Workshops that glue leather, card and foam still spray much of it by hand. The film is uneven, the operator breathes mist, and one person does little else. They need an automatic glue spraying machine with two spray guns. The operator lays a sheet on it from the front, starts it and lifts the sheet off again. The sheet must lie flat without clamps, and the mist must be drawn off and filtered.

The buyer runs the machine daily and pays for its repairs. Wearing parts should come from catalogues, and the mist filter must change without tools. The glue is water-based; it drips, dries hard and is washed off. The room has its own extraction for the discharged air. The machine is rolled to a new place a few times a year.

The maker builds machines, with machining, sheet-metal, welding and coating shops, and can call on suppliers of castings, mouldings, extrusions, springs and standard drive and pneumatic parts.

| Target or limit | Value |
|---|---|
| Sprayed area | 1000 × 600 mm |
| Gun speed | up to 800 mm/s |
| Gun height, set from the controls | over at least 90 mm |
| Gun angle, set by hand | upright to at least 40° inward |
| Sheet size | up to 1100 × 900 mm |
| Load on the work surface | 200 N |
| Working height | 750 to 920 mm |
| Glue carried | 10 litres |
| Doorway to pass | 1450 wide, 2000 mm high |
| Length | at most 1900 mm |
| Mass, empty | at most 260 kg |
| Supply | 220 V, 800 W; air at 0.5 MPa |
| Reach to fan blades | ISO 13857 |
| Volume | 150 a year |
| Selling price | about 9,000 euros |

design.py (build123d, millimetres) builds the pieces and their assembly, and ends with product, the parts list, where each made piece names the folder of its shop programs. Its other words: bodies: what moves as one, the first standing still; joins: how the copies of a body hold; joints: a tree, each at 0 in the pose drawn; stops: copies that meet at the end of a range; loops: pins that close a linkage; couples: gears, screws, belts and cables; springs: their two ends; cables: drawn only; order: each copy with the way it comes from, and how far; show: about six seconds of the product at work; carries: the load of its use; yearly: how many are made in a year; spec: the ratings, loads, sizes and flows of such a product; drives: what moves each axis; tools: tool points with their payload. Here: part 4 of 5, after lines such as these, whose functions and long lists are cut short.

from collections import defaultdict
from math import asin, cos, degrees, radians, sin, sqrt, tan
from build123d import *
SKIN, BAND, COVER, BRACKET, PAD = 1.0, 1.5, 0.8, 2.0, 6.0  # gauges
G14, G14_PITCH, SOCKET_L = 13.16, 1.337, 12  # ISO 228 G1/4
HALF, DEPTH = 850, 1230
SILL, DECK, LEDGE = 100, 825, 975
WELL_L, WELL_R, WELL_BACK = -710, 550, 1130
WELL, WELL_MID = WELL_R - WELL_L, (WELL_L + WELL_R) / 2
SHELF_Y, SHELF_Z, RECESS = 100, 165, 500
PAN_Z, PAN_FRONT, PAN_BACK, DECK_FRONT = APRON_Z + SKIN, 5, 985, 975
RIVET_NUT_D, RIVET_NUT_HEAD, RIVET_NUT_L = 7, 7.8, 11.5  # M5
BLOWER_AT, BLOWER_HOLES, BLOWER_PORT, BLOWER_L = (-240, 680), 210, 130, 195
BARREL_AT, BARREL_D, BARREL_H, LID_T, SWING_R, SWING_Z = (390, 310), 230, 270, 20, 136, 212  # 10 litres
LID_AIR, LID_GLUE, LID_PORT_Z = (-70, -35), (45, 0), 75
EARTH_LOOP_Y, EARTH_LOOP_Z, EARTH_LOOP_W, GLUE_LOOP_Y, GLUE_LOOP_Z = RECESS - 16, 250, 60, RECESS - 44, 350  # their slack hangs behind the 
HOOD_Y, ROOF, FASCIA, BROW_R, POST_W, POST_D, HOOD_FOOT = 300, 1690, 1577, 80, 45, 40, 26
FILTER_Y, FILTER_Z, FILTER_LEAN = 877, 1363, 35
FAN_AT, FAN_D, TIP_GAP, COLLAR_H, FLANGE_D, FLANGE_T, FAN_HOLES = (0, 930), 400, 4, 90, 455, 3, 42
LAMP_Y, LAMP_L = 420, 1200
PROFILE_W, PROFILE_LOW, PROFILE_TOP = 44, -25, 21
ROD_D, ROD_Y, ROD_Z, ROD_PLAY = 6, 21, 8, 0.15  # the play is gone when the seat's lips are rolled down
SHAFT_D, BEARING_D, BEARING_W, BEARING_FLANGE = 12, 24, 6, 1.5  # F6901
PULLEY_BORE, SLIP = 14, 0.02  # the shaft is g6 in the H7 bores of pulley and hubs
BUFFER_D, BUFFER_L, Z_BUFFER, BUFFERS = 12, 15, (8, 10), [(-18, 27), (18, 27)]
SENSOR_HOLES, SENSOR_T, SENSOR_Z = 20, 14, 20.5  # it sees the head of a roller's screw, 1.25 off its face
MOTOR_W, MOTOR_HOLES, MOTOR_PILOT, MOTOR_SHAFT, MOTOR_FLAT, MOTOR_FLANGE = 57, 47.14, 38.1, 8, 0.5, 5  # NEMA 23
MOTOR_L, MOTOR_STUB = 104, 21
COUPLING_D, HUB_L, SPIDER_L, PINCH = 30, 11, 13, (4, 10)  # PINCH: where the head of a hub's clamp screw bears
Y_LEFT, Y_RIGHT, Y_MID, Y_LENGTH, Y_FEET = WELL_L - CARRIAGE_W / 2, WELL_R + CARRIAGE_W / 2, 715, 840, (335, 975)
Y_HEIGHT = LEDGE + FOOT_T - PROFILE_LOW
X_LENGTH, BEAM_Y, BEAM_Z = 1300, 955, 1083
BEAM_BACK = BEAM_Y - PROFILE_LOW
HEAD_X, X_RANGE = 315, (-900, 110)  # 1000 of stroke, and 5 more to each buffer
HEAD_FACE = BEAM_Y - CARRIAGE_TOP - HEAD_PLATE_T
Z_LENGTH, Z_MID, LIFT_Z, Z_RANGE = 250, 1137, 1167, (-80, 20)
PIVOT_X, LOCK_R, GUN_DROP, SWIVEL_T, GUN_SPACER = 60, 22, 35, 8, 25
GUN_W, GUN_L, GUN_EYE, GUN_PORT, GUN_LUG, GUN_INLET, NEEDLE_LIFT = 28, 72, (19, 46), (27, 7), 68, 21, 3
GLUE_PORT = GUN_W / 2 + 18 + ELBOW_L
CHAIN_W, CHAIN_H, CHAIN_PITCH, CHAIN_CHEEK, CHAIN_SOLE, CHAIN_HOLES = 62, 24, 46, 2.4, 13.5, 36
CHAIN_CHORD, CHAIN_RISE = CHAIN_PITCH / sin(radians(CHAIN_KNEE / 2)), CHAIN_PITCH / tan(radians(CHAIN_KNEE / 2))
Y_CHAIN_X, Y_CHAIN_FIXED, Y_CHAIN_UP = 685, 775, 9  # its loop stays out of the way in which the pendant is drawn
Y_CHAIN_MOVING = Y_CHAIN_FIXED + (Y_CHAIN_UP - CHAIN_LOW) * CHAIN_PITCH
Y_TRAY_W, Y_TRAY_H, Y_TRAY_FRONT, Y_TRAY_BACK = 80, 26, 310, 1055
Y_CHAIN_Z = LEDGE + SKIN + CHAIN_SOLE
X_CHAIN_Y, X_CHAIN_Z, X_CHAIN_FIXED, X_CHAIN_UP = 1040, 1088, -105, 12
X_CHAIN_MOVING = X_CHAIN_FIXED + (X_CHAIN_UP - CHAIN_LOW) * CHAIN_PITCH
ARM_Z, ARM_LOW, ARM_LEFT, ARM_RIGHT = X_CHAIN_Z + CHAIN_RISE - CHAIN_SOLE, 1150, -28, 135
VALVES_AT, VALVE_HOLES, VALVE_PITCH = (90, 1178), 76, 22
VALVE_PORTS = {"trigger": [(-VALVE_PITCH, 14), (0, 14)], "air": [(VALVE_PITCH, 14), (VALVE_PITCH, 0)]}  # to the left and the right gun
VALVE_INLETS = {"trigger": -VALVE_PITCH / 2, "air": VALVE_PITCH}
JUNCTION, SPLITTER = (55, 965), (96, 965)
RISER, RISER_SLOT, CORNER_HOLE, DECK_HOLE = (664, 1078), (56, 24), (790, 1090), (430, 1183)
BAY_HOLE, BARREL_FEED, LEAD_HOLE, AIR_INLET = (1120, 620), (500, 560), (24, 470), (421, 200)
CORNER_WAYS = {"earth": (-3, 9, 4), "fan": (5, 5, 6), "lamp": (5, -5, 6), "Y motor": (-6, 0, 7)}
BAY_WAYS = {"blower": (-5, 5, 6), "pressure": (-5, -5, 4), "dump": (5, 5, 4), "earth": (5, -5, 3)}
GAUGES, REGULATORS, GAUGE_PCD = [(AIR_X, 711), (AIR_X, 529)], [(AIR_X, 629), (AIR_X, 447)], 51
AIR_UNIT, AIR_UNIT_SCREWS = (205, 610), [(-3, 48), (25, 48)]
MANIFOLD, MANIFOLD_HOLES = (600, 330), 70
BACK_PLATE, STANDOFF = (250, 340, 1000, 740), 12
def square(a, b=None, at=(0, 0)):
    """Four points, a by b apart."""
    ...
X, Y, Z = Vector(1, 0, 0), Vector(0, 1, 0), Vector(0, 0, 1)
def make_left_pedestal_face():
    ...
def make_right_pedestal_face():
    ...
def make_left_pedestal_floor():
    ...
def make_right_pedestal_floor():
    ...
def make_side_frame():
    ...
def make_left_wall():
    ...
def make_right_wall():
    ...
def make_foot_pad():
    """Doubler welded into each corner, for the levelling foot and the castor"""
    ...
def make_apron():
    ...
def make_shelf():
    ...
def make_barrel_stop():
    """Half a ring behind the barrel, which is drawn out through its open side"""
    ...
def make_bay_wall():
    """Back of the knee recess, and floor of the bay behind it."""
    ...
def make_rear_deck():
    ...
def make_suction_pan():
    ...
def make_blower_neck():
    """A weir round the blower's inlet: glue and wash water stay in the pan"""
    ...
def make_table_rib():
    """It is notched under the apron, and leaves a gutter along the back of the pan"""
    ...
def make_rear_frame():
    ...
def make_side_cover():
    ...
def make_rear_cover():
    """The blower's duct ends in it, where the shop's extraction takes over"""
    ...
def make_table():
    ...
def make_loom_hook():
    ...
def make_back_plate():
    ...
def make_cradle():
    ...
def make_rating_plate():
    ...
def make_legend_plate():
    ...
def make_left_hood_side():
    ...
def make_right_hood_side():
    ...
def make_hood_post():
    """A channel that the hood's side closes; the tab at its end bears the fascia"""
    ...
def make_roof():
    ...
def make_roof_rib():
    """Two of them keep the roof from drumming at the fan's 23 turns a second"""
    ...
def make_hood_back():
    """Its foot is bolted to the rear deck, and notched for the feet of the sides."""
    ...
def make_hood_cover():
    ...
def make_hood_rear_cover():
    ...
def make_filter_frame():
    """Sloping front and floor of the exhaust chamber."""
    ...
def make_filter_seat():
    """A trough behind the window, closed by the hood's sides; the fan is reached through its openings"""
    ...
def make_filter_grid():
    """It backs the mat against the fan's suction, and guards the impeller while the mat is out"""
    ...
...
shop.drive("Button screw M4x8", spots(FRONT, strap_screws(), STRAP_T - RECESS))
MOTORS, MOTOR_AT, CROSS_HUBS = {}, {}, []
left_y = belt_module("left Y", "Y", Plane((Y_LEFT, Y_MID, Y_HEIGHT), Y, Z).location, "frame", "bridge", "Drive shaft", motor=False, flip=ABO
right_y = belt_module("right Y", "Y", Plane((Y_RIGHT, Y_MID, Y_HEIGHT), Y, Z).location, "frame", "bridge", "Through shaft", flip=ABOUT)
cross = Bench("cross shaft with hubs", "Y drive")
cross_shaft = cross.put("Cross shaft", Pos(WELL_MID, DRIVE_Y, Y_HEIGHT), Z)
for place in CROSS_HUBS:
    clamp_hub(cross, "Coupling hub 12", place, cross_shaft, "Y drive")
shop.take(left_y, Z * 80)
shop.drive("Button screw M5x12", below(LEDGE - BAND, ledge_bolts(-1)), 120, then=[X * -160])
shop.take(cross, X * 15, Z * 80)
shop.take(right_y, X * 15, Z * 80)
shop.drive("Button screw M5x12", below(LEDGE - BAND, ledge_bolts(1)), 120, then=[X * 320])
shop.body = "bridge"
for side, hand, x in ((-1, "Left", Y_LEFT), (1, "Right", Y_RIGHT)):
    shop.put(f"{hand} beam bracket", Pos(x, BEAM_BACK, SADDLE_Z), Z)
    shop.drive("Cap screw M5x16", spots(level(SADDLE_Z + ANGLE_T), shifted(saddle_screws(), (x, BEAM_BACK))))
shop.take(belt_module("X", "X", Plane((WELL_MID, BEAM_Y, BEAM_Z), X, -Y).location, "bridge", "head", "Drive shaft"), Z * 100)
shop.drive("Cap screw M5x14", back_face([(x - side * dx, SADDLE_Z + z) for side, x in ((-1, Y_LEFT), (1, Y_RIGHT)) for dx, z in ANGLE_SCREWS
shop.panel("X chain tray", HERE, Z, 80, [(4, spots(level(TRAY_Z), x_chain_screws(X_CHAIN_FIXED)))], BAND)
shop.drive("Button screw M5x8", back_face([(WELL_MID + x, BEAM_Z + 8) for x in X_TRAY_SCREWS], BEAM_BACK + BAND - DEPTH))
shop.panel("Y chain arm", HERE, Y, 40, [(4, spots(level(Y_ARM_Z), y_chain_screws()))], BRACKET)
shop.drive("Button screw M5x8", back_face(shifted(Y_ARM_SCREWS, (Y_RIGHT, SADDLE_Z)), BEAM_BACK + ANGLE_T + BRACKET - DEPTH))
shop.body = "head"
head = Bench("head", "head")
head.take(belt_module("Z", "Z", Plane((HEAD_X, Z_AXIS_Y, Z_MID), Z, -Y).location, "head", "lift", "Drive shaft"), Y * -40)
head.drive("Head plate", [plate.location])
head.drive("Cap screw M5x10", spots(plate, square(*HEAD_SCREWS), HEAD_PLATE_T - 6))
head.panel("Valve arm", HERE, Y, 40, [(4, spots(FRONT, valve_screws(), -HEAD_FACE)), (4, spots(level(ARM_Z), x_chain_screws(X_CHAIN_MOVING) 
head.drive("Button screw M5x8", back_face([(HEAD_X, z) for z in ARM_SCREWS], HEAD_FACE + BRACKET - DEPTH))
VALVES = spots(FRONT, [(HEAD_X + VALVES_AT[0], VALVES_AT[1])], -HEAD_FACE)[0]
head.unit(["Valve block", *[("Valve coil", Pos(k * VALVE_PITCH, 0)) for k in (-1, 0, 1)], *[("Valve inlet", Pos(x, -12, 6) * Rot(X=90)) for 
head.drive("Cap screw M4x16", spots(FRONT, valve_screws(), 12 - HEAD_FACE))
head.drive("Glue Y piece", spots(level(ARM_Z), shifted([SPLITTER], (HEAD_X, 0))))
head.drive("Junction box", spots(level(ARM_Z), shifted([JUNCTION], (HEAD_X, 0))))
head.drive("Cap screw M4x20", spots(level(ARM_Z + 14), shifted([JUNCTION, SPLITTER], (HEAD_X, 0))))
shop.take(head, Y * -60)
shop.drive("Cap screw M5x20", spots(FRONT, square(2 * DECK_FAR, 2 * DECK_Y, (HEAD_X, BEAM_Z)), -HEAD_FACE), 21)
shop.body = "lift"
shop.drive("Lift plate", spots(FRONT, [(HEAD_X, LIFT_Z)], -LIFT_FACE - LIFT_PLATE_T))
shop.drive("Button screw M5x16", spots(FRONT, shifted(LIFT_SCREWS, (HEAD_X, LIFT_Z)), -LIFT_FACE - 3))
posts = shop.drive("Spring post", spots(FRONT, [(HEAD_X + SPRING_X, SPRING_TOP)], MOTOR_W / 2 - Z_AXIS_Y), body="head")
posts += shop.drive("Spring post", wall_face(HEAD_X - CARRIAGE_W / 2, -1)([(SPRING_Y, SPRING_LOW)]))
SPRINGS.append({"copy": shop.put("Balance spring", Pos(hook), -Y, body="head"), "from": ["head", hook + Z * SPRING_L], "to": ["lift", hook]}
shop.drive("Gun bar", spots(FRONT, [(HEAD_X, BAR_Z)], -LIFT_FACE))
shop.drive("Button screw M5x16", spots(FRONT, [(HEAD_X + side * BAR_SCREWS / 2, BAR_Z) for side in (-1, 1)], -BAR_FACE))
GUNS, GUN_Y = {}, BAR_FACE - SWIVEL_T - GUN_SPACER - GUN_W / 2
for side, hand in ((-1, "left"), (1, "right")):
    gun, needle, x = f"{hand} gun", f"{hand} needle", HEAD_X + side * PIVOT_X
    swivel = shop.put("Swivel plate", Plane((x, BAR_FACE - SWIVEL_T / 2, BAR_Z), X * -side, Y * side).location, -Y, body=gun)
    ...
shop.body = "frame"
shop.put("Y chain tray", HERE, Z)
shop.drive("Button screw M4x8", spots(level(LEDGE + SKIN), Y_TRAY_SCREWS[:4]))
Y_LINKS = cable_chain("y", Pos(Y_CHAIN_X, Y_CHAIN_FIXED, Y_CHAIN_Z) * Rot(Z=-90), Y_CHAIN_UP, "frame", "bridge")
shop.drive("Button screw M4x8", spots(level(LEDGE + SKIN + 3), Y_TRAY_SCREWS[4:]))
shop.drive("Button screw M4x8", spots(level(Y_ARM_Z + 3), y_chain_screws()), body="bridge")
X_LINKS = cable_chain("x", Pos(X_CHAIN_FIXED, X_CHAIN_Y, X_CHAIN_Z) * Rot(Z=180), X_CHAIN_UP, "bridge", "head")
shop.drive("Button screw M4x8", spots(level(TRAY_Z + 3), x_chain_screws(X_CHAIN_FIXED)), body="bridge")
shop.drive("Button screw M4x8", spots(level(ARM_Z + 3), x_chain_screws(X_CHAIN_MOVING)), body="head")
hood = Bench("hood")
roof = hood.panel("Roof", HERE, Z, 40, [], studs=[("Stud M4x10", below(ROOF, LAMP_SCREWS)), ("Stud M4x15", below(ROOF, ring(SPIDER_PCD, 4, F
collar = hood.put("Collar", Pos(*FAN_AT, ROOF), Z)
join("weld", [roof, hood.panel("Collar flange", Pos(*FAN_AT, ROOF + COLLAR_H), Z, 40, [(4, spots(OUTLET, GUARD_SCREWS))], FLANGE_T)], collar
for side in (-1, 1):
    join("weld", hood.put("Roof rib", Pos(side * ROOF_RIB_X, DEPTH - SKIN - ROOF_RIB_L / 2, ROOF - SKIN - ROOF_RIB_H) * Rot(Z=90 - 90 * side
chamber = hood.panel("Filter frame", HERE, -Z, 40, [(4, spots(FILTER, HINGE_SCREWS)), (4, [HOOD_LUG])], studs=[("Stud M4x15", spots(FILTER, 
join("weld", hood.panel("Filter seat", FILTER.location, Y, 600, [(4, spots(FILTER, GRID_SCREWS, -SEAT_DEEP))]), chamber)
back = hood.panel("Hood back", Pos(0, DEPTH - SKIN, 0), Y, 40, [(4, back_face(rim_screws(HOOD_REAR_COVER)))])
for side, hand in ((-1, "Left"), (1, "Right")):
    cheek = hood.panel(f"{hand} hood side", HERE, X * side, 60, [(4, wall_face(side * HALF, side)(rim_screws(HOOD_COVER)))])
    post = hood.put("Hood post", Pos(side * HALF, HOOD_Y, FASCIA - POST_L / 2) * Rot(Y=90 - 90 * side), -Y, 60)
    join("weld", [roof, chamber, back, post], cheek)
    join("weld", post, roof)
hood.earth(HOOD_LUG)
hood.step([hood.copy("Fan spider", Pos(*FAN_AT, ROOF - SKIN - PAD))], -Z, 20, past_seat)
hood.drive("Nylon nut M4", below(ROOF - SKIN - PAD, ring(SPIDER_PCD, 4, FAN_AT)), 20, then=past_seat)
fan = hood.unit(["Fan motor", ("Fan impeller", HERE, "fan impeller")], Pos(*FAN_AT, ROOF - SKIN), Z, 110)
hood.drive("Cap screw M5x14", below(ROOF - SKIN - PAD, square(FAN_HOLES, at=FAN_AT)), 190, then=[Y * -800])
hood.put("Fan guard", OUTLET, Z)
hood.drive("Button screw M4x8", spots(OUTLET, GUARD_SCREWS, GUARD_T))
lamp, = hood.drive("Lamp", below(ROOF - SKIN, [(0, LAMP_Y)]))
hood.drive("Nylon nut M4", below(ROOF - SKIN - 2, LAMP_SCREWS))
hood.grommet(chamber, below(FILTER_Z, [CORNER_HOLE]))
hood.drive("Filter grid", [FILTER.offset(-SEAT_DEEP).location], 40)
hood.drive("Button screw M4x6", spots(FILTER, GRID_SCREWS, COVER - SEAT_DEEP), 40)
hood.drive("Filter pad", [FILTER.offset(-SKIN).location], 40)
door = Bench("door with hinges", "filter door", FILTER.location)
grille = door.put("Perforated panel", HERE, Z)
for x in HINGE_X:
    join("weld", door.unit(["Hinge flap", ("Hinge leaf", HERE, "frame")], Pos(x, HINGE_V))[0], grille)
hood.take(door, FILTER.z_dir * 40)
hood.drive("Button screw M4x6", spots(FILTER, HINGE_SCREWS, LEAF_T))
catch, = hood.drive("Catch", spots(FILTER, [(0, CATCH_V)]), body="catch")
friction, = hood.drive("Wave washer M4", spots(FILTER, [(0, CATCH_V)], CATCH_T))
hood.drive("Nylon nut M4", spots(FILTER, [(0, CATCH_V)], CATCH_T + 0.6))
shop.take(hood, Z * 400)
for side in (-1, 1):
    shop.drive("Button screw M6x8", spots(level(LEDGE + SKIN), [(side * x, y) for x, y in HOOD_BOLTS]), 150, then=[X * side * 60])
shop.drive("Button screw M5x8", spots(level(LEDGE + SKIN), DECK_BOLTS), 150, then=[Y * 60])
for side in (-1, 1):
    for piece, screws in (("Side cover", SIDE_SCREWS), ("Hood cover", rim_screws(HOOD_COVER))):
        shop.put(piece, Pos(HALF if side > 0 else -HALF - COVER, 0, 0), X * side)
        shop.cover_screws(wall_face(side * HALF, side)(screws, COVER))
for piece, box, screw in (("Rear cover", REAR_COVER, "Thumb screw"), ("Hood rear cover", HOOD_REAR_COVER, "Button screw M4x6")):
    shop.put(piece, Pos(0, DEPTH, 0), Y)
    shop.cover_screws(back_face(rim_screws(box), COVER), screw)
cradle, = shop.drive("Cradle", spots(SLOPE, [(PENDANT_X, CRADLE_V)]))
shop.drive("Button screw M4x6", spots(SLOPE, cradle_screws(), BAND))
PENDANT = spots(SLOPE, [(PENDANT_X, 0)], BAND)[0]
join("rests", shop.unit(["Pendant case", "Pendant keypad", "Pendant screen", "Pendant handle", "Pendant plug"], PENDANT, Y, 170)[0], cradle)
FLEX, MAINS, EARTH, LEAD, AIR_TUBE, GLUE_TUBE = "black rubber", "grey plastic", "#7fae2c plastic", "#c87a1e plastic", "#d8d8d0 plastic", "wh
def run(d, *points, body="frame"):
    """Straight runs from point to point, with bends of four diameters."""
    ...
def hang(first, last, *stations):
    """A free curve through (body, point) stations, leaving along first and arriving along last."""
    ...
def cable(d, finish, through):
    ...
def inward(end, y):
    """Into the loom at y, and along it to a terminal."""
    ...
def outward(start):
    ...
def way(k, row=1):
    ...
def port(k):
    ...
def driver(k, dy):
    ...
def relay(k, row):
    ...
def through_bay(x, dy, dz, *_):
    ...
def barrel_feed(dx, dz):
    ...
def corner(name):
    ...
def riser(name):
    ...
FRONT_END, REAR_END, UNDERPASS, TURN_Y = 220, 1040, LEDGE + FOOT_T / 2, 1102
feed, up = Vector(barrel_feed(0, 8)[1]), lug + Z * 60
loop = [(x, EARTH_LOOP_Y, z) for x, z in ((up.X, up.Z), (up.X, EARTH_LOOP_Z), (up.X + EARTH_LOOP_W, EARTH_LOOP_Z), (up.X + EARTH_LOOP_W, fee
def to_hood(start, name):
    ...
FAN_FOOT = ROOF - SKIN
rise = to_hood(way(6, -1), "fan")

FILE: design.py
cable(6, MAINS, run(6, *rise, (*rise[-1][:2], FAN_FOOT - 50), (*FAN_AT, FAN_FOOT - 50), (*FAN_AT, FAN_FOOT)))
rise = to_hood(way(5, -1), "lamp")
cable(6, MAINS, run(6, *rise, (*rise[-1][:2], FILTER_Z - 20), (HALF - 15, FILTER_Y - 20, FILTER_Z - 20), (HALF - 15, LAMP_Y, ROOF - 20), (LAMP_L / 2, LAMP_Y, ROOF - 20)))
cable(6, MAINS, run(6, *outward(way(7, -1)), through_bay(680, *BAY_WAYS["blower"]), through_bay(BLOWER_AT[0], *BAY_WAYS["blower"]),
                    (BLOWER_AT[0], BLOWER_AT[1] + 220, PAN_Z - 80), (BLOWER_AT[0], BLOWER_AT[1] + 150, PAN_Z - 80)))
PORT_X = WELL_L - SKIN - 12
for name, dy, z, end in (("pressure", 13, MANIFOLD[1], port(5)), ("dump", 11, MANIFOLD[1] - 62, relay(5, -1))):
    inside = through_bay(PORT_X - 32, *BAY_WAYS[name])
    cable(4, FLEX, run(4, (inside[0], MANIFOLD[0] + dy, z), (*inside[:2], z), inside, through_bay(700, *BAY_WAYS[name]), *inward(end, REAR_END)))
lead = [point(PENDANT, 0, PLUG_END, 16.5), (652, -40, 765), (606, -30, 625), (568, -28, 515), (512, -30, 420), (478, -38, 358), (450, -20, 330), (444, 6, 352), (470, 2, 412), (495, 14, 456), (WELL_R - 26, *LEAD_HOLE)]
cable(5.5, LEAD, hang(toward(PENDANT, -Y), X, *[("frame", p) for p in lead]) + run(5.5, (WELL_R + 8, *LEAD_HOLE), (600, *LEAD_HOLE), (600, 140, LEAD_HOLE[1]), *inward(port(6), FRONT_END)))


def socket(axis):
    return point(MOTOR_AT[axis], 0, 36, MOTOR_L - 11)


drop = corner("Y motor")
cable(7, FLEX, run(7, socket("Y"), socket("Y") + Z * 35, (*drop, socket("Y").Z + 35), (*drop, 660), *inward(driver(2, 9), REAR_END)))
sensor, drop = Vector(Y_RIGHT - PROFILE_W / 2 - SENSOR_T, Y_MID + MODULES["Y"][3] - 5, Y_HEIGHT + 4), riser("Y sensor")
cable(3, FLEX, run(3, sensor, sensor - X * 16, (sensor.X - 16, sensor.Y, UNDERPASS), (615, sensor.Y, UNDERPASS), (*drop, LEDGE + 24), (*drop, 660), *inward(port(7), REAR_END)))
Y_UP, X_UP = Y_CHAIN_Z + CHAIN_RISE, X_CHAIN_Z + CHAIN_RISE


def along(links, across):
    return [[body, point(place, CHAIN_PITCH / 2, across, 0), toward(place, X)] for body, place in links]


def from_cabinet(name, start):
    """A cable rises through its own hole in the ledge."""
    return [*outward(start), (*riser(name), 800), (*riser(name), Y_CHAIN_Z + 14)]


def from_bay(across):
    """A tube rises through the rear deck, and passes under the right Y module."""
    x, y = DECK_HOLE[0], DECK_HOLE[1] + across - 13.5
    return [(x, y, 760), (x, y, LEDGE + 24), (WELL_R - 15, TURN_Y + across, UNDERPASS), (Y_CHAIN_X + across, TURN_Y + across, UNDERPASS)]


def to_bridge(d, across, start):
    """Along the tray and round the Y chain."""
    x = Y_CHAIN_X + across
    return run(d, *start, (x, Y_TRAY_BACK - 60, Y_CHAIN_Z), (x, Y_CHAIN_FIXED + 20, Y_CHAIN_Z)) + along(Y_LINKS, across)


def to_head(d, across, start, *end):
    """On along the bridge, and round the X chain."""
    x, y = Y_CHAIN_X + across, X_CHAIN_Y + across
    bridge = run(d, (x, Y_CHAIN_MOVING - 20, Y_UP), (x, TURN_Y + across, Y_UP), (570, TURN_Y + across, Y_UP), (485, y, X_CHAIN_Z), (X_CHAIN_FIXED + 20, y, X_CHAIN_Z), body="bridge")
    return to_bridge(d, across, start) + bridge + along(X_LINKS, -across) + run(d, (X_CHAIN_MOVING - 10, y, X_UP), (end[0][0], y, X_UP), *end, body="head")


def on_arm(at, dx=0, dy=22):
    return (HEAD_X + at[0] + dx, at[1] + dy, ARM_Z + 7)


x = Y_CHAIN_X - 21.5
cable(7, FLEX, to_bridge(7, -21.5, from_cabinet("X motor", driver(1, 9))) + run(7, (x, Y_CHAIN_MOVING, Y_UP), (x, TURN_Y, Y_UP), (socket("X").X, TURN_Y, socket("X").Z), socket("X"), body="bridge"))
x, y, sensor = Y_CHAIN_X - 15.5, TURN_Y - 15.5, Vector(WELL_MID + MODULES["X"][3], BEAM_BACK - 1, BEAM_Z + PROFILE_W / 2 + 5)
cable(3, FLEX, to_bridge(3, -15.5, from_cabinet("X sensor", port(8))) + run(3, (x, Y_CHAIN_MOVING - 20, Y_UP), (x, y, Y_UP), (560, y, Y_UP), (sensor.X, 1005, sensor.Z), sensor, body="bridge"))
cable(7, FLEX, to_head(7, -9.5, from_cabinet("Z motor", driver(0, 9)), (HEAD_X + 28, 965, socket("Z").Z), (socket("Z").X, 965, socket("Z").Z), socket("Z")))
cable(6, FLEX, to_head(6, -2, from_cabinet("head", port(9)), on_arm(JUNCTION)))
for k in (-1, 0, 1):
    end = point(VALVES, k * VALVE_PITCH, 64, 24)
    cable(3, FLEX, run(3, on_arm(JUNCTION, 7 * k, -22), on_arm(JUNCTION, 7 * k, -40), end + Z * 18, end, body="head"))
sensor = Vector(HEAD_X - PROFILE_W / 2 - 7.5, HEAD_FACE - 1, Z_MID + MODULES["Z"][3])
cable(3, FLEX, run(3, on_arm(JUNCTION, -12, -15), (HEAD_X - 45, JUNCTION[1] - 15, ARM_Z + 7), (HEAD_X - 45, JUNCTION[1] - 15, sensor.Z), sensor, body="head"))

# Air: inlet unit, dump valve, manifold, then barrel, atomising valve and trigger valves
tube = [point(knee_left([AIR_UNIT])[0], 63, 0, AIR_AXIS), (-675, 360, 570), (-675, 440, 475), (-678, 484, 361), (-684, 486, 255), point(knee_left([AIR_INLET])[0], 20, 0, 22)]
cable(8, AIR_TUBE, hang(Y, -Y, *[("frame", p) for p in tube]))
cable(8, AIR_TUBE, run(8, (WELL_L - 20, *AIR_INLET), (WELL_L - 75, *AIR_INLET), (PORT_X, MANIFOLD[0], AIR_INLET[1]), (PORT_X, MANIFOLD[0], MANIFOLD[1] - 80)))
PORT_Y = BAND + 28
for (x, z), (_, gauge_z), dz in zip(REGULATORS, GAUGES, (14, -14)):
    cable(6, AIR_TUBE, run(6, (PORT_X, MANIFOLD[0] - 15, MANIFOLD[1] + dz), (PORT_X, 500, MANIFOLD[1] + dz), (x + 14, 140, z - 56), (x, PORT_Y, z - 56), (x, PORT_Y, z - 30)))
    cable(4, AIR_TUBE, run(4, (x, BAND + 50, z), (x, 80, z), (x, 80, gauge_z), (x, 38, gauge_z)))


def regulated(k, dy, dz):
    x, z = REGULATORS[k]
    return [(x, PORT_Y, z + 30), (x, PORT_Y, z + 56), (x - 14, 140, z + 56), through_bay(x - 14, dy, dz)]


# The barrel's tubes hang in loops, so that it comes out without being uncoupled
loop = [(BARREL_FEED[0] - 6, RECESS - 20, BARREL_FEED[1] - 3), (524, 390, 520), (528, 270, 360), (470, 165, 300), (362, 168, 325), (278, 208, 316), (210, 238, 332), (189, 250, 390), (226, 250, 477), (265, 255, 535), (305, 268, 562)]
cable(6, AIR_TUBE, run(6, *regulated(0, -5, 5), through_bay(-600, -5, 5), (300, 1000, 600), barrel_feed(-6, -3)[1], (loop[0][0], RECESS + 20, loop[0][2]))
      + hang(-Y, -Z, *[("frame", p) for p in (*loop, point(BARREL, *LID_AIR, BARREL_H + LID_PORT_Z))]))
for name, across, start in (("air", 6, regulated(1, 0, 0)), ("trigger", 21, [(PORT_X, MANIFOLD[0] + 15, MANIFOLD[1] + 20), (PORT_X - 45, BAY_HOLE[0] + 5, MANIFOLD[1] + 20), through_bay(PORT_X - 45, 5, -5)])):
    inlet, x = point(VALVES, VALVE_INLETS[name], -26, 6), HEAD_X + ARM_RIGHT - 14 + across / 2
    cable(6, AIR_TUBE, to_head(6, across, [*start, (DECK_HOLE[0] - 100, *start[-1][1:]), *from_bay(across)], (x, 885, X_UP), (x + 8, 885, inlet.Z), ((x + inlet.X) / 2, 865, inlet.Z - 40), inlet - Z * 30, inlet))

# Glue: barrel, rear bay, deck, chains, Y-piece
loop = [point(BARREL, *LID_GLUE, BARREL_H + LID_PORT_Z), (430, 280, 620), (455, 300, 700), (455, 395, 700), (435, GLUE_LOOP_Y, 600)]
feed, down = Vector(barrel_feed(5, -3)[1]), Vector(loop[-1])
slack = [(x, GLUE_LOOP_Y, z) for x, z in ((down.X, feed.Z), (down.X, GLUE_LOOP_Z), (feed.X, GLUE_LOOP_Z), (feed.X, feed.Z))]
cable(8, GLUE_TUBE, hang(Z, -Z, *[("frame", p) for p in loop]) + to_head(8, 14, [*slack, feed, (*DECK_HOLE, BARREL_FEED[1]), *from_bay(14)], on_arm(SPLITTER)))

# Three tubes loop from the head through a tie to each gun: (x from the head's middle, y, z) of their bights, two before the tie and two after
BIGHTS = {"left gun": {"glue": [(120, 890, 1285), (128, 820, 1296), (-26, 782, 1210), (-42, 778, 1140)],
                       "air": [(150, 830, 1230), (130, 800, 1298), (-32, 785, 1215), (-62, 783, 1139)],
                       "trigger": [(125, 820, 1235), (118, 793, 1293), (-33, 778, 1213), (-70, 773, 1139)]},
          "right gun": {"glue": [(165, 895, 1290), (192, 825, 1295), (84, 785, 1168), (42, 780, 1098)],
                        "air": [(175, 835, 1215), (186, 810, 1272), (100, 790, 1172), (92, 785, 1111)],
                        "trigger": [(160, 828, 1225), (178, 802, 1266), (93, 783, 1172), (76, 778, 1110)]}}
TIES = {"left gun": Plane((HEAD_X + 55, 792, 1265), Y, (-2, 0, -1)).location, "right gun": Plane((HEAD_X + 141, 800, 1236), Y, (-1, 0, -1)).location}
TIE_R, IN_TIE = 8.5, {"glue": (0, 3.5), "air": (2, -3.5), "trigger": (-3.5, -2.5)}
for k, (gun, bights) in enumerate(BIGHTS.items()):
    for name, d, start, end in (("glue", 8, on_arm(SPLITTER, 13 * k - 6.5, -22), (GLUE_PORT, 0, GUN_INLET + 16)),
                                ("air", 6, point(VALVES, *VALVE_PORTS["air"][k], 46), (*GUN_PORT, GUN_LUG + 16)),
                                ("trigger", 4, point(VALVES, *VALVE_PORTS["trigger"][k], 46), (GUN_PORT[0], -GUN_PORT[1], GUN_LUG + 16))):
        stations = [("head", start), *[("head", (HEAD_X + dx, y, z)) for dx, y, z in bights[name]], (gun, point(GUNS[gun], *end))]
        stations.insert(3, ("head", point(TIES[gun], *IN_TIE[name])))
        cable(d, GLUE_TUBE if name == "glue" else AIR_TUBE, hang(-Y, toward(GUNS[gun], -Z), *stations))
    turns = [TIES[gun] * Rot(Z=angle) for angle in range(0, 361, 45)]
    cable(2, "black plastic", [["head", point(turn, TIE_R, 0, 0), toward(turn, Y)] for turn in turns])

# ---------------------------------------------------------------- Pieces

WHITE, BLUE, BLACK, NATURAL, BRONZE = "#e2e4e0 paint", "#1150b4 paint", "black anodised", "anodised aluminium", "#5e5c50 anodised"
DC01, S235, AL, EXTRUDED, STAINLESS = "steel DC01", "mild steel S235", "aluminium 6061-T6", "aluminium 6063-T6", "stainless steel 303"
GUN = "automatic air spray gun, 1.2 mm nozzle, with pneumatic needle cylinder 18 x 3"
COUPLING, BEARING = "clamp-hub jaw coupling D30 L35", "flanged ball bearing F6901-2RS 12 x 24 x 6"
SHORT_MOTOR = "NEMA 23 closed-loop stepper motor 2 N m 48 V 4 A with 1000-line encoder"
GEARBOX = "planetary gearbox 3:1, 57 mm, 12 mm output shaft, 10 N m"
BARREL_SET, VALVE_SET = "pressure barrel 10 l, 0.6 MPa, with safety valve, air cock and strainer", "three 3/2 solenoid valves 24 V 3 W on a manifold"
MANIFOLD_SET, HINGE = "air manifold with pressure switch and 3/2 solenoid dump valve 24 V 3 W", "steel butt hinge 50 mm, one leaf for welding"
AIR_SET, GAUGE = "filter-regulator-lubricator AFC2000 G1/4 with slide valve", "panel pressure gauge 40 mm 1 MPa"
MAIN_SWITCH = "two-pole rotary isolator 250 V 25 A with lockable handle"
CHAIN = "cable chain 18 x 52 R90 with pivoting end brackets"
TEACH, FAN, BLOWER = "teach pendant 24 V 2 W", "axial fan 400 mm, external rotor motor 220 V 180 W", "in-line centrifugal blower 125 mm, motor 220 V 100 W"


def made(folder, material, finish):
    return {"folder": folder, "material": material, "finish": finish}


def bought(name, finish, material, grams, *threads):
    return {"bought": name, "finish": finish, "material": material, "grams": grams, "threads": list(threads)}


def thread(male, d, pitch, start, end):
    return {"male": male, "d": d, "pitch": pitch, "from": start, "to": end}


HUB_THREAD = thread(False, 4, 0.7, point(HUB_SCREW, 0, 0, -PINCH[0] - 0.5), point(HUB_SCREW, 0, 0, -15))
PIECES = {
    "Left pedestal face": made("left_pedestal_face", DC01, WHITE),
    "Right pedestal face": made("right_pedestal_face", DC01, WHITE),
    "Left pedestal floor": made("left_pedestal_floor", DC01, WHITE),
    "Right pedestal floor": made("right_pedestal_floor", DC01, WHITE),
    "Side frame": made("side_frame", DC01, WHITE),
    "Left wall": made("left_wall", DC01, WHITE),
    "Right wall": made("right_wall", DC01, WHITE),
    "Apron": made("apron", DC01, WHITE),
    "Shelf": made("shelf", DC01, WHITE),
    "Barrel stop": made("barrel_stop", DC01, WHITE),
    "Bay wall": made("bay_wall", DC01, WHITE),
    "Rear deck": made("rear_deck", DC01, WHITE),
    "Suction pan": made("suction_pan", DC01, WHITE),
    "Table rib": made("table_rib", DC01, WHITE),
    "Blower neck": made("blower_neck", DC01, WHITE),
    "Rear frame": made("rear_frame", DC01, WHITE),
    "Left hood side": made("left_hood_side", DC01, WHITE),
    "Right hood side": made("right_hood_side", DC01, WHITE),
    "Hood post": made("hood_post", DC01, WHITE),
    "Roof": made("roof", DC01, WHITE),
    "Hood back": made("hood_back", DC01, WHITE),
    "Filter frame": made("filter_frame", DC01, WHITE),
    "Filter seat": made("filter_seat", DC01, WHITE),
    "Filter grid": made("filter_grid", "galvanised steel DX51D", "zinc steel"),
    "Perforated panel": made("perforated_panel", DC01, WHITE),
    "Collar": made("collar", DC01, WHITE),
    "Collar flange": made("collar_flange", DC01, WHITE),
    "Roof rib": made("roof_rib", DC01, WHITE),
    "Side cover": made("side_cover", DC01, BLUE),
    "Rear cover": made("rear_cover", DC01, BLUE),
    "Hood cover": made("hood_cover", DC01, BLUE),
    "Hood rear cover": made("hood_rear_cover", DC01, BLUE),
    "Y chain tray": made("y_chain_tray", DC01, BLUE),
    "X chain tray": made("x_chain_tray", DC01, "black paint"),
    "Y chain arm": made("y_chain_arm", DC01, "black paint"),
    "Valve arm": made("valve_arm", DC01, "black paint"),
    "Cradle": made("cradle", DC01, "#a5a69c paint"),
    "Foot pad": made("foot_pad", S235, WHITE),
    "Fan spider": made("fan_spider", S235, "zinc steel"),
    "Back plate": made("back_plate", "galvanised steel DX51D", "zinc steel"),
    "Loom hook": made("loom_hook", "galvanised steel DX51D", "zinc steel"),
    "Rating plate": made("rating_plate", "aluminium 5052-H32", NATURAL),
    "Legend plate": made("legend_plate", "aluminium 5052-H32", NATURAL),
    "Table": made("table", "phenolic laminate", "#eaa648 plastic"),
    "Y profile": made("y_profile", EXTRUDED, BRONZE) | {"set": True},
    "X profile": made("x_profile", EXTRUDED, BRONZE) | {"set": True},
    "Z profile": made("z_profile", EXTRUDED, BRONZE) | {"set": True},
    "Left beam bracket": made("left_beam_bracket", EXTRUDED, BLACK),
    "Right beam bracket": made("right_beam_bracket", EXTRUDED, BLACK),
    "Pulley block": made("pulley_block", AL, BLACK),
    "Carriage": made("carriage", AL, BLACK),
    "Motor mount": made("motor_mount", AL, BLACK),
    "Module foot": made("module_foot", AL, BLACK),
    "Head plate": made("head_plate", AL, BLACK),
    "Lift plate": made("lift_plate", AL, BLACK),
    "Stop bar": made("stop_bar", AL, BLACK),
    "Gun bar": made("gun_bar", AL, NATURAL),
    "Swivel plate": made("swivel_plate", AL, NATURAL),
    "Gun spacer": made("gun_spacer", AL, NATURAL),
    "Belt clamp": made("belt_clamp", AL, NATURAL),
    "Belt tensioner": made("belt_tensioner", AL, NATURAL),
    "Wiper": made("wiper", "acetal (POM)", "black plastic"),
    "Idler shaft": made("idler_shaft", STAINLESS, "stainless steel"),
    "Drive shaft": made("drive_shaft", STAINLESS, "stainless steel"),
    "Through shaft": made("through_shaft", STAINLESS, "stainless steel"),
    "Cross shaft": made("cross_shaft", STAINLESS, "stainless steel"),
    "Roller spacer": made("roller_spacer", STAINLESS, "stainless steel"),
    "Eccentric": made("eccentric", STAINLESS, "stainless steel"),
    "Balance spring": made("balance_spring", "spring steel", "zinc steel"),
    "Cap screw M3x16": {"bought": "ISO4762 M3x16", "finish": "zinc steel"},
    "Cap screw M3x20": {"bought": "ISO4762 M3x20", "finish": "zinc steel"},
    "Cap screw M4x12": {"bought": "ISO4762 M4x12", "finish": "zinc steel"},
    "Cap screw M4x16": {"bought": "ISO4762 M4x16", "finish": "zinc steel"},
    "Cap screw M4x20": {"bought": "ISO4762 M4x20", "finish": "zinc steel"},
    "Cap screw M4x30": {"bought": "ISO4762 M4x30", "finish": "zinc steel"},
    "Cap screw M4x40": {"bought": "ISO4762 M4x40", "finish": "zinc steel"},
    "Cap screw M4x60": {"bought": "ISO4762 M4x60", "finish": "zinc steel"},
    "Cap screw M5x10": {"bought": "ISO4762 M5x10", "finish": "zinc steel"},
    "Cap screw M5x12": {"bought": "ISO4762 M5x12", "finish": "zinc steel"},
    "Cap screw M5x14": {"bought": "ISO4762 M5x14", "finish": "zinc steel"},
    "Cap screw M5x16": {"bought": "ISO4762 M5x16", "finish": "zinc steel"},
    "Cap screw M5x20": {"bought": "ISO4762 M5x20", "finish": "zinc steel"},
    "Cap screw M6x60": {"bought": "ISO4762 M6x60", "finish": "zinc steel"},
    "Button screw M3x6": {"bought": "ISO7380 M3x6", "finish": "zinc steel"},
    "Button screw M3x8": {"bought": "ISO7380 M3x8", "finish": "zinc steel"},
    "Button screw M4x6": {"bought": "ISO7380 M4x6", "finish": "zinc steel"},
    "Button screw M4x8": {"bought": "ISO7380 M4x8", "finish": "zinc steel"},
    "Button screw M5x8": {"bought": "ISO7380 M5x8", "finish": "zinc steel"},
    "Button screw M5x12": {"bought": "ISO7380 M5x12", "finish": "zinc steel"},
    "Button screw M5x16": {"bought": "ISO7380 M5x16", "finish": "zinc steel"},
    "Button screw M5x30": {"bought": "ISO7380 M5x30", "finish": "zinc steel"},
    "Button screw M6x8": {"bought": "ISO7380 M6x8", "finish": "zinc steel"},
    "Button screw M6x12": {"bought": "ISO7380 M6x12", "finish": "zinc steel"},
    "Countersunk screw M5x20": {"bought": "ISO10642 M5x20", "finish": "zinc steel"},
    "Set screw M4x6": {"bought": "ISO4026 M4x6", "finish": "zinc steel"},
    "Stud M4x10": {"bought": "STUD M4x10", "finish": "zinc steel"},
    "Stud M4x15": {"bought": "STUD M4x15", "finish": "zinc steel"},
    "Nylon nut M4": {"bought": "ISO10511 M4"},
    "Washer M5": {"bought": "ISO7089 M5"},
    "Wave washer M4": {"bought": "DIN137 M4"},
    "Lead gland": {"bought": "GLAND M16"},
    "Thumb screw": bought("knurled thumb screw DIN 653, M4, 6 long", "zinc steel", "steel", 5.5, thread(True, 4, 0.7, (0, 0, 0), (0, 0, -6))),
    "Clinch nut M3": {"bought": "CLINCH M3"},
    "Clinch nut M4": {"bought": "CLINCH M4"},
    "Clinch nut M5": {"bought": "CLINCH M5"},
    "Clinch nut M6": {"bought": "CLINCH M6"},
    "Rivet nut M5": bought("blind rivet nut M5 with small countersunk head", "zinc steel", "steel", 1.8, thread(False, 5, 0.8, (0, 0, 0), (0, 0, -RIVET_NUT_L))),
    "Standoff M5": {"bought": "STANDOFF M5x12"},
    "Nut M16": {"bought": "ISO4032 M16"},
    "Lock nut M16": {"bought": "ISO4035 M16x1.5"},
    "E clip": {"bought": "DIN6799 10"},
    "Key": bought("parallel key DIN 6885 A 5 x 5 x 16", "steel", "steel", 3),
    "Mains inlet": bought("mains inlet socket IEC 60320 C14, 250 V 10 A", "black plastic", "PA6 V0", 14),
    "Toothed washer": bought("toothed lock washer DIN 6798 A 4.3", "zinc steel", "spring steel", 0.12),
    "Grommet": bought("grommet 32 x 1", "black rubber", "rubber", 3),
    "Ledge grommet": bought("four-hole sealing grommet 32 x 1.5", "black rubber", "rubber", 5),
    "Cabinet grommet": bought("four-hole sealing grommet 32 x 1", "black rubber", "rubber", 5),
    "Riser grommet": bought("five-hole oval sealing grommet 56 x 24", "black rubber", "rubber", 8),
    "Levelling foot": bought("levelling foot M16, 80 mm", "chrome", "steel", 420, thread(True, 16, 2, (0, 0, 40), (0, 0, 135))),
    "Foot sole": bought("levelling foot M16, 80 mm", "#c99a4a plastic", "PA6", 40),
    "Castor fork": bought("braked swivel castor 70 mm, 100 kg", "zinc steel", "steel", 330),
    "Castor wheel": bought("braked swivel castor 70 mm, 100 kg", "#2c1414 plastic", "PA6", 110),
    "Y guide rod": bought("hardened ground shaft 6 h6 x 840", "chrome", "hardened shaft steel", 186),
    "X guide rod": bought("hardened ground shaft 6 h6 x 1300", "chrome", "hardened shaft steel", 289),
    "Z guide rod": bought("hardened ground shaft 6 h6 x 250", "chrome", "hardened shaft steel", 55),
    "Guide roller": bought("grooved track roller ball bearing SG15 5 x 17 x 8", "steel", "bearing steel 100Cr6", 9),
    "Bearing outer ring": bought(BEARING, "steel", "bearing steel 100Cr6", 9),
    "Bearing inner ring": bought(BEARING, "steel", "bearing steel 100Cr6", 4),
    "Pulley": bought("timing pulley HTD 5M, 20 teeth, bore 14 with keyway", "aluminium", AL, 30, thread(False, 4, 0.7, (-PULLEY_BORE / 2, 0, 0), (-13, 0, 0))),
    "Y belt": bought("open timing belt HTD 5M-15, steel cord, 1820 long", "black rubber", "TPU", 110),
    "X belt": bought("open timing belt HTD 5M-15, steel cord, 2740 long", "black rubber", "TPU", 165),
    "Z belt": bought("open timing belt HTD 5M-15, steel cord, 640 long", "black rubber", "TPU", 42),
    "Coupling hub 12": bought(COUPLING, "aluminium", AL, 20, HUB_THREAD),
    "Coupling hub 8": bought(COUPLING, "aluminium", AL, 22, HUB_THREAD),
    "Coupling spider": bought(COUPLING, "#3f9a3c plastic", "polyurethane", 5),
    "Short motor": bought(SHORT_MOTOR, "#2b2c2e paint", "steel", 900),
    "Short rotor": bought(SHORT_MOTOR, "steel", "steel", 300),
    "Gearbox": bought(GEARBOX, BLACK, "steel", 540),
    "Gearbox output": bought(GEARBOX, "steel", "steel", 85),
    "Gearbox input": bought(GEARBOX, "steel", "steel", 25),
    "Buffer": bought("urethane rubber buffer 12 x 15, 90 Shore A, with M3 stud", "black rubber", "rubber", 4, thread(True, 3, 0.5, (0, 0, 0), (0, 0, -6))),
    "Z buffer": bought("urethane rubber buffer 8 x 10, 90 Shore A, with M3 stud", "black rubber", "rubber", 2, thread(True, 3, 0.5, (0, 0, 0), (0, 0, -6))),
    "Home sensor": bought("flat inductive proximity sensor 24 V NPN", "black plastic", "ABS", 15),
    "Spring post": bought("spring anchor post M4", "stainless steel", STAINLESS, 4, thread(True, 4, 0.7, (0, 0, 0), (0, 0, -6))),
    "Chain anchor": bought(CHAIN, "#2e2f33 plastic", "PA6", 22),
    "Chain link": bought(CHAIN, "#2e2f33 plastic", "PA6", 21),
    "Chain end": bought(CHAIN, "#2e2f33 plastic", "PA6", 22),
    "Junction box": bought("four-port M8 sensor and valve junction box 24 V", "black plastic", "PA6", 25),
    "Shoulder screw": bought("shoulder screw ISO 7379, 8 x 8, M6", "zinc steel", "steel", 10, thread(True, 6, 1, (0, 0, -SWIVEL_T - 0.1), (0, 0, -SWIVEL_T - 9.5))),
    "Gun body": bought(GUN, "#c9b478 anodised", AL, 160),
    "Gun nozzle": bought(GUN, "stainless steel", STAINLESS, 18),
    "Air cap": bought(GUN, "#b01820 anodised", AL, 16),
    "Gun needle": bought(GUN, "stainless steel", STAINLESS, 17),
    "Needle seal": bought(GUN, "black rubber", "rubber FKM", 0.2),
    "Piston seal": bought(GUN, "black rubber", "rubber FKM", 0.3),
    "Gun spring": bought(GUN, "stainless steel", "stainless spring steel 301", 3),
    "Gun cap": bought(GUN, "aluminium", AL, 20),
    "Flow knob": bought(GUN, "chrome", AL, 11),
    "Fan knob": bought(GUN, "#b01820 anodised", AL, 3),
    "Air fitting": bought(GUN, "chrome", "brass C360", 7),
    "Glue nipple": bought(GUN, "brass", "brass C360", 22),
    "Glue elbow": bought(GUN, "black plastic", "acetal (POM)", 8),
    "Valve block": bought(VALVE_SET, "aluminium", AL, 210),
    "Valve coil": bought(VALVE_SET, "black plastic", "PA6", 45),
    "Valve inlet": bought(VALVE_SET, "brass", "brass C360", 8),
    "Glue Y piece": bought("push-in Y connector 8 mm", "black plastic", "acetal (POM)", 12),
    "Gauge": bought(GAUGE, "chrome", "steel", 80),
    "Gauge dial": bought(GAUGE, "white paint", AL, 2),
    "Gauge pointer": bought(GAUGE, "black paint", AL, 0.2),
    "Regulator": bought("air regulator AR2000 with backflow valve and panel neck M30 x 1.5", "black plastic", "aluminium A380", 200, thread(True, 30, 1.5, (0, 0, 0), (0, 0, 12))),
    "Regulator nut": bought("knurled panel ring M30 x 1.5", "#c0202c plastic", "PA6", 5, thread(False, 30, 1.5, (0, 0, 0), (0, 0, 9))),
    "Air unit": bought(AIR_SET, "#b4b4a8 paint", "aluminium A380", 380),
    "Air unit knob": bought(AIR_SET, "black plastic", "acetal (POM)", 30),
    "Air unit dial": bought(AIR_SET, "white paint", AL, 2),
    "Air bowl": bought(AIR_SET, "clear", "PC", 15),
    "Slide valve": bought(AIR_SET, "#0f6a9a anodised", AL, 45),
    "Air plug": bought(AIR_SET, "chrome", "steel", 30),
    "Bulkhead elbow": bought("push-in bulkhead elbow 8 mm", "black plastic", "acetal (POM)", 18, thread(True, 16, 1.5, (0, 0, 0), (0, 0, -20))),
    "Air manifold": bought(MANIFOLD_SET, "aluminium", AL, 190),
    "Dump valve": bought(MANIFOLD_SET, "aluminium", AL, 160),
    "Vent knob": bought(BARREL_SET, "#8a2018 plastic", "PA6", 5),
    "Glue barrel": bought(BARREL_SET, "#4c5452 paint", "stainless steel 304", 4200),
    "Barrel lid": bought(BARREL_SET, "#3a4440 paint", "stainless steel 304", 2300),
    "Swing bolt": bought(BARREL_SET, "zinc steel", "steel", 110),
    "Barrel strap": bought("nylon strap 25 x 2 with quick-release buckle and two eyelet plates", "black plastic", "PA6", 60),
    "Fan motor": bought(FAN, "black paint", "aluminium A380", 2200, *[thread(False, 5, 0.8, (*p, 0), (*p, 10)) for p in square(FAN_HOLES)]),
    "Fan impeller": bought(FAN, "black paint", "steel", 1800),
    "Fan guard": bought("wire finger guard 400 mm", WHITE, "steel", 340),
    "Blower": bought(BLOWER, "zinc steel", "steel", 2200),
    "Blower wheel": bought(BLOWER, "black plastic", "PA6", 400),
    "Blower duct": bought("flexible aluminium duct 130 mm with worm-drive clip", "aluminium", AL, 300),
    "Suction filter": bought("washable round air filter element 260 x 46", "#8d8d92 felt", "felt", 300),
    "Drain socket": bought("weld socket G1/4", WHITE, S235, 12, thread(False, G14, G14_PITCH, (0, 0, 0), (0, 0, SOCKET_L))),
    "Drain cock": bought("mini ball valve G1/4", "chrome", "brass C360", 70, thread(True, G14, G14_PITCH, (0, 0, 0), (0, 0, -9))),
    "Filter pad": bought("fibre paint-stop filter mat 15 mm", "#8d8d92 felt", "felt", 400),
    "Hinge leaf": bought(HINGE, WHITE, S235, 16),
    "Hinge flap": bought(HINGE, WHITE, S235, 13),
    "Catch": bought("turn catch 60 mm", "chrome", "zinc", 40),
    "Lamp": bought("sealed LED batten lamp 220 V 18 W", "white plastic", "PC", 350),
    "Push button": bought("push button 22 mm 24 V", "chrome", "zinc", 35, thread(True, 22, 1, (0, 0, 0), (0, 0, -18))),
    "Button cap": bought("push button 22 mm 24 V", "#146c30 plastic", "PC", 3),
    "Selector switch": bought("selector switch 22 mm 250 V 5 A", "chrome", "zinc", 35, thread(True, 22, 1, (0, 0, 0), (0, 0, -18))),
    "Selector knob": bought("selector switch 22 mm 250 V 5 A", "black plastic", "PA6", 5),
    "Pilot lamp": bought("lit push button 22 mm 24 V", "chrome", "zinc", 35, thread(True, 22, 1, (0, 0, 0), (0, 0, -18))),
    "Lamp lens": bought("lit push button 22 mm 24 V", "#66f08c plastic", "PC", 3),
    "Stop button": bought("emergency stop button 22 mm, two break contacts, with 60 mm disc", "#dcc81e plastic", "PA6", 40, thread(True, 22, 1, (0, 0, 0), (0, 0, -18))),
    "Stop mushroom": bought("emergency stop button 22 mm, two break contacts, with 60 mm disc", "#c8343c plastic", "PA6", 15),
    "Switch nut": bought("panel nut M22 x 1", "chrome", "brass C360", 7, thread(False, 22, 1, (0, 0, 0), (0, 0, 4))),
    "Isolator plate": bought(MAIN_SWITCH, "#dcc81e plastic", "PA6", 40, thread(True, 22, 1, (0, 0, 0), (0, 0, -14))),
    "Isolator knob": bought(MAIN_SWITCH, "#a81818 plastic", "PA6", 35),
    "Isolator switch": bought(MAIN_SWITCH, "black plastic", "PA6 V0", 140, thread(False, 22, 1, (0, 0, 0), (0, 0, 15))),
    "Pendant case": bought(TEACH, "#34363a plastic", "ABS", 280),
    "Pendant keypad": bought(TEACH, "#c4ccd2 plastic", "PC", 20),
    "Pendant screen": bought(TEACH, "#bcd6f2 plastic", "glass", 30),
    "Pendant handle": bought(TEACH, "#d98428 plastic", "ABS", 8),
    "Pendant plug": bought(TEACH, "#d98428 plastic", "PVC", 20),
    "Driver": bought("closed-loop stepper driver 48 V 6 A", "black paint", AL, 280),
    "Controller": bought("three-axis dispensing controller 24 V 10 W, 24 inputs, 6 outputs", "dark grey paint", "steel", 600),
    "Drive supply": bought("enclosed power supply 220 V to 48 V 350 W", "aluminium", AL, 760),
    "Control supply": bought("enclosed power supply 220 V to 24 V 100 W", "aluminium", AL, 340),
    "Line filter": bought("mains noise filter 250 V 10 A", "zinc steel", "steel", 170),
    "DIN rail": bought("DIN rail 35 x 7.5 x 160", "zinc steel", "steel", 55),
    "Breaker": bought("two-pole residual-current circuit breaker (RCBO) 230 V C6, 30 mA", "white plastic", "PA6 V0", 210),
    "Contactor": bought("contactor 230 V 9 A, coil 24 V, with mirror contact", "dark grey plastic", "PA6 V0", 340),
    "Safety relay": bought("two-channel safety relay 24 V with monitored reset, 3 NO + 1 NC", "#dcc81e plastic", "PA6 V0", 300),
    "Terminal block": bought("terminal blocks 2.5 mm2, twelve ways with earth", "grey plastic", "PA6 V0", 120),
    "Earth lug": bought("earth ring terminal M4", "brass", "copper", 2),
}


def copies(name, piece):
    return [place * piece for place in PLACES[name]]


if __name__ == "__main__":
    assembly = Compound(children=[
        *copies("Left pedestal face", make_left_pedestal_face()),  # Left pedestal face
        *copies("Right pedestal face", make_right_pedestal_face()),  # Right pedestal face
        *copies("Left pedestal floor", make_left_pedestal_floor()),  # Left pedestal floor
        *copies("Right pedestal floor", make_right_pedestal_floor()),  # Right pedestal floor
        *copies("Side frame", make_side_frame()),  # Side frame
        *copies("Left wall", make_left_wall()),  # Left wall
        *copies("Right wall", make_right_wall()),  # Right wall
        *copies("Apron", make_apron()),  # Apron
        *copies("Shelf", make_shelf()),  # Shelf
        *copies("Barrel stop", make_barrel_stop()),  # Barrel stop
        *copies("Bay wall", make_bay_wall()),  # Bay wall
        *copies("Rear deck", make_rear_deck()),  # Rear deck
        *copies("Suction pan", make_suction_pan()),  # Suction pan
        *copies("Table rib", make_table_rib()),  # Table rib
        *copies("Blower neck", make_blower_neck()),  # Blower neck
        *copies("Rear frame", make_rear_frame()),  # Rear frame
        *copies("Left hood side", make_left_hood_side()),  # Left hood side
        *copies("Right hood side", make_right_hood_side()),  # Right hood side
        *copies("Hood post", make_hood_post()),  # Hood post
        *copies("Roof", make_roof()),  # Roof
        *copies("Hood back", make_hood_back()),  # Hood back
        *copies("Filter frame", make_filter_frame()),  # Filter frame
        *copies("Filter seat", make_filter_seat()),  # Filter seat
        *copies("Filter grid", make_filter_grid()),  # Filter grid
        *copies("Perforated panel", make_perforated_panel()),  # Perforated panel
        *copies("Collar", make_collar()),  # Collar
        *copies("Collar flange", make_collar_flange()),  # Collar flange
        *copies("Roof rib", make_roof_rib()),  # Roof rib
        *copies("Side cover", make_side_cover()),  # Side cover
        *copies("Rear cover", make_rear_cover()),  # Rear cover
        *copies("Hood cover", make_hood_cover()),  # Hood cover
        *copies("Hood rear cover", make_hood_rear_cover()),  # Hood rear cover
        *copies("Y chain tray", make_y_chain_tray()),  # Y chain tray
        *copies("X chain tray", make_x_chain_tray()),  # X chain tray
        *copies("Y chain arm", make_y_chain_arm()),  # Y chain arm
        *copies("Valve arm", make_valve_arm()),  # Valve arm
        *copies("Cradle", make_cradle()),  # Cradle
        *copies("Foot pad", make_foot_pad()),  # Foot pad
        *copies("Fan spider", make_fan_spider()),  # Fan spider
        *copies("Back plate", make_back_plate()),  # Back plate
        *copies("Loom hook", make_loom_hook()),  # Loom hook
        *copies("Rating plate", make_rating_plate()),  # Rating plate
        *copies("Legend plate", make_legend_plate()),  # Legend plate
        *copies("Table", make_table()),  # Table

        *copies("Y profile", make_y_profile()),  # Y profile
        *copies("X profile", make_x_profile()),  # X profile
        *copies("Z profile", make_z_profile()),  # Z profile
        *copies("Left beam bracket", make_left_beam_bracket()),  # Left beam bracket
        *copies("Right beam bracket", make_right_beam_bracket()),  # Right beam bracket
        *copies("Pulley block", make_pulley_block()),  # Pulley block
        *copies("Carriage", make_carriage()),  # Carriage
        *copies("Motor mount", make_motor_mount()),  # Motor mount
        *copies("Module foot", make_module_foot()),  # Module foot
        *copies("Head plate", make_head_plate()),  # Head plate
        *copies("Lift plate", make_lift_plate()),  # Lift plate
        *copies("Stop bar", make_stop_bar()),  # Stop bar
        *copies("Gun bar", make_gun_bar()),  # Gun bar
        *copies("Swivel plate", make_swivel_plate()),  # Swivel plate
        *copies("Gun spacer", make_gun_spacer()),  # Gun spacer
        *copies("Belt clamp", make_belt_clamp()),  # Belt clamp
        *copies("Belt tensioner", make_belt_tensioner()),  # Belt tensioner
        *copies("Wiper", make_wiper()),  # Wiper
        *copies("Idler shaft", make_idler_shaft()),  # Idler shaft
        *copies("Drive shaft", make_drive_shaft()),  # Drive shaft
        *copies("Through shaft", make_through_shaft()),  # Through shaft
        *copies("Cross shaft", make_cross_shaft()),  # Cross shaft
        *copies("Roller spacer", make_roller_spacer()),  # Roller spacer
        *copies("Eccentric", make_eccentric()),  # Eccentric
        *copies("Balance spring", make_balance_spring()),  # Balance spring
        *copies("Cap screw M3x16", make_cap_screw(3, 16)),  # Cap screw M3x16
        *copies("Cap screw M3x20", make_cap_screw(3, 20)),  # Cap screw M3x20
        *copies("Cap screw M4x12", make_cap_screw(4, 12)),  # Cap screw M4x12
        *copies("Cap screw M4x16", make_cap_screw(4, 16)),  # Cap screw M4x16
        *copies("Cap screw M4x20", make_cap_screw(4, 20)),  # Cap screw M4x20
        *copies("Cap screw M4x30", make_cap_screw(4, 30)),  # Cap screw M4x30
        *copies("Cap screw M4x40", make_cap_screw(4, 40)),  # Cap screw M4x40
        *copies("Cap screw M4x60", make_cap_screw(4, 60)),  # Cap screw M4x60
        *copies("Cap screw M5x10", make_cap_screw(5, 10)),  # Cap screw M5x10
        *copies("Cap screw M5x12", make_cap_screw(5, 12)),  # Cap screw M5x12
        *copies("Cap screw M5x14", make_cap_screw(5, 14)),  # Cap screw M5x14
        *copies("Cap screw M5x16", make_cap_screw(5, 16)),  # Cap screw M5x16
        *copies("Cap screw M5x20", make_cap_screw(5, 20)),  # Cap screw M5x20
        *copies("Cap screw M6x60", make_cap_screw(6, 60)),  # Cap screw M6x60
        *copies("Button screw M3x6", make_button_screw(3, 6)),  # Button screw M3x6
        *copies("Button screw M3x8", make_button_screw(3, 8)),  # Button screw M3x8
        *copies("Button screw M4x6", make_button_screw(4, 6)),  # Button screw M4x6
        *copies("Button screw M4x8", make_button_screw(4, 8)),  # Button screw M4x8
        *copies("Button screw M5x8", make_button_screw(5, 8)),  # Button screw M5x8
        *copies("Button screw M5x12", make_button_screw(5, 12)),  # Button screw M5x12
        *copies("Button screw M5x16", make_button_screw(5, 16)),  # Button screw M5x16
        *copies("Button screw M5x30", make_button_screw(5, 30)),  # Button screw M5x30
        *copies("Button screw M6x8", make_button_screw(6, 8)),  # Button screw M6x8
        *copies("Button screw M6x12", make_button_screw(6, 12)),  # Button screw M6x12
        *copies("Countersunk screw M5x20", make_countersunk_screw(5, 20)),  # Countersunk screw M5x20
        *copies("Set screw M4x6", make_set_screw(4, 6)),  # Set screw M4x6
        *copies("Stud M4x10", make_stud(4, 10)),  # Stud M4x10
        *copies("Stud M4x15", make_stud(4, 15)),  # Stud M4x15
        *copies("Nylon nut M4", make_nylon_nut()),  # Nylon nut M4
        *copies("Washer M5", make_sleeve(5.3, 10, 1)),  # Washer M5
        *copies("Wave washer M4", make_sleeve(4.3, 9, 0.5)),  # Wave washer M4
        *copies("Lead gland", make_gland()),  # Lead gland
        *copies("Thumb screw", make_thumb_screw()),  # Thumb screw
        *copies("Clinch nut M3", make_clinch_nut(3)),  # Clinch nut M3
        *copies("Clinch nut M4", make_clinch_nut(4)),  # Clinch nut M4
        *copies("Clinch nut M5", make_clinch_nut(5)),  # Clinch nut M5
        *copies("Clinch nut M6", make_clinch_nut(6)),  # Clinch nut M6
        *copies("Rivet nut M5", make_rivet_nut()),  # Rivet nut M5
        *copies("Standoff M5", make_sleeve(5, 7.1, STANDOFF)),  # Standoff M5
        *copies("Nut M16", make_nut(16, 24, 14.8)),  # Nut M16
        *copies("Lock nut M16", make_nut(16, 24, 8)),  # Lock nut M16
        *copies("E clip", make_e_clip()),  # E clip
        *copies("Key", make_key()),  # Key
        *copies("Mains inlet", make_mains_inlet()),  # Mains inlet
        *copies("Toothed washer", make_toothed_washer()),  # Toothed washer
        *copies("Grommet", make_grommet(SKIN)),  # Grommet
        *copies("Ledge grommet", make_grommet(BAND, CORNER_WAYS.values())),  # Ledge grommet
        *copies("Cabinet grommet", make_grommet(SKIN, BAY_WAYS.values())),  # Cabinet grommet
        *copies("Riser grommet", make_riser_grommet()),  # Riser grommet
        *copies("Levelling foot", make_levelling_foot()),  # Levelling foot
        *copies("Foot sole", make_foot_sole()),  # Foot sole
        *copies("Castor fork", make_castor_fork()),  # Castor fork
        *copies("Castor wheel", make_castor_wheel()),  # Castor wheel
        *copies("Y guide rod", make_rod(ROD_D, Y_LENGTH)),  # Y guide rod
        *copies("X guide rod", make_rod(ROD_D, X_LENGTH)),  # X guide rod
        *copies("Z guide rod", make_rod(ROD_D, Z_LENGTH)),  # Z guide rod
        *copies("Guide roller", make_roller()),  # Guide roller
        *copies("Bearing outer ring", make_bearing_outer()),  # Bearing outer ring
        *copies("Bearing inner ring", make_bearing_inner()),  # Bearing inner ring
        *copies("Pulley", make_pulley()),  # Pulley
        *copies("Y belt", make_belt("Y")),  # Y belt
        *copies("X belt", make_belt("X")),  # X belt
        *copies("Z belt", make_belt("Z")),  # Z belt
        *copies("Coupling hub 12", make_coupling_hub(SHAFT_D)),  # Coupling hub 12
        *copies("Coupling hub 8", make_coupling_hub(MOTOR_SHAFT)),  # Coupling hub 8
        *copies("Coupling spider", make_coupling_spider()),  # Coupling spider
        *copies("Short motor", make_motor(MOTOR_L)),  # Short motor
        *copies("Short rotor", make_rotor(MOTOR_L)),  # Short rotor
        *copies("Gearbox", make_gearbox()),  # Gearbox
        *copies("Gearbox output", make_gearbox_output()),  # Gearbox output
        *copies("Gearbox input", make_gearbox_input()),  # Gearbox input
        *copies("Buffer", make_buffer(BUFFER_D, BUFFER_L)),  # Buffer
        *copies("Z buffer", make_buffer(*Z_BUFFER)),  # Z buffer
        *copies("Home sensor", make_home_sensor()),  # Home sensor
        *copies("Spring post", make_spring_post()),  # Spring post
        *copies("Chain anchor", make_chain_link(eyes=False)),  # Chain anchor
        *copies("Chain link", make_chain_link()),  # Chain link
        *copies("Chain end", make_chain_link(pins=False)),  # Chain end
        *copies("Junction box", make_junction_box()),  # Junction box
        *copies("Shoulder screw", make_shoulder_screw()),  # Shoulder screw
        *copies("Gun body", make_gun_body()),  # Gun body
        *copies("Gun nozzle", make_gun_nozzle()),  # Gun nozzle
        *copies("Air cap", make_air_cap()),  # Air cap
        *copies("Gun needle", make_gun_needle()),  # Gun needle
        *copies("Needle seal", make_sleeve(2.8, 6.3, 4)),  # Needle seal
        *copies("Piston seal", make_o_ring(15, 1.8)),  # Piston seal
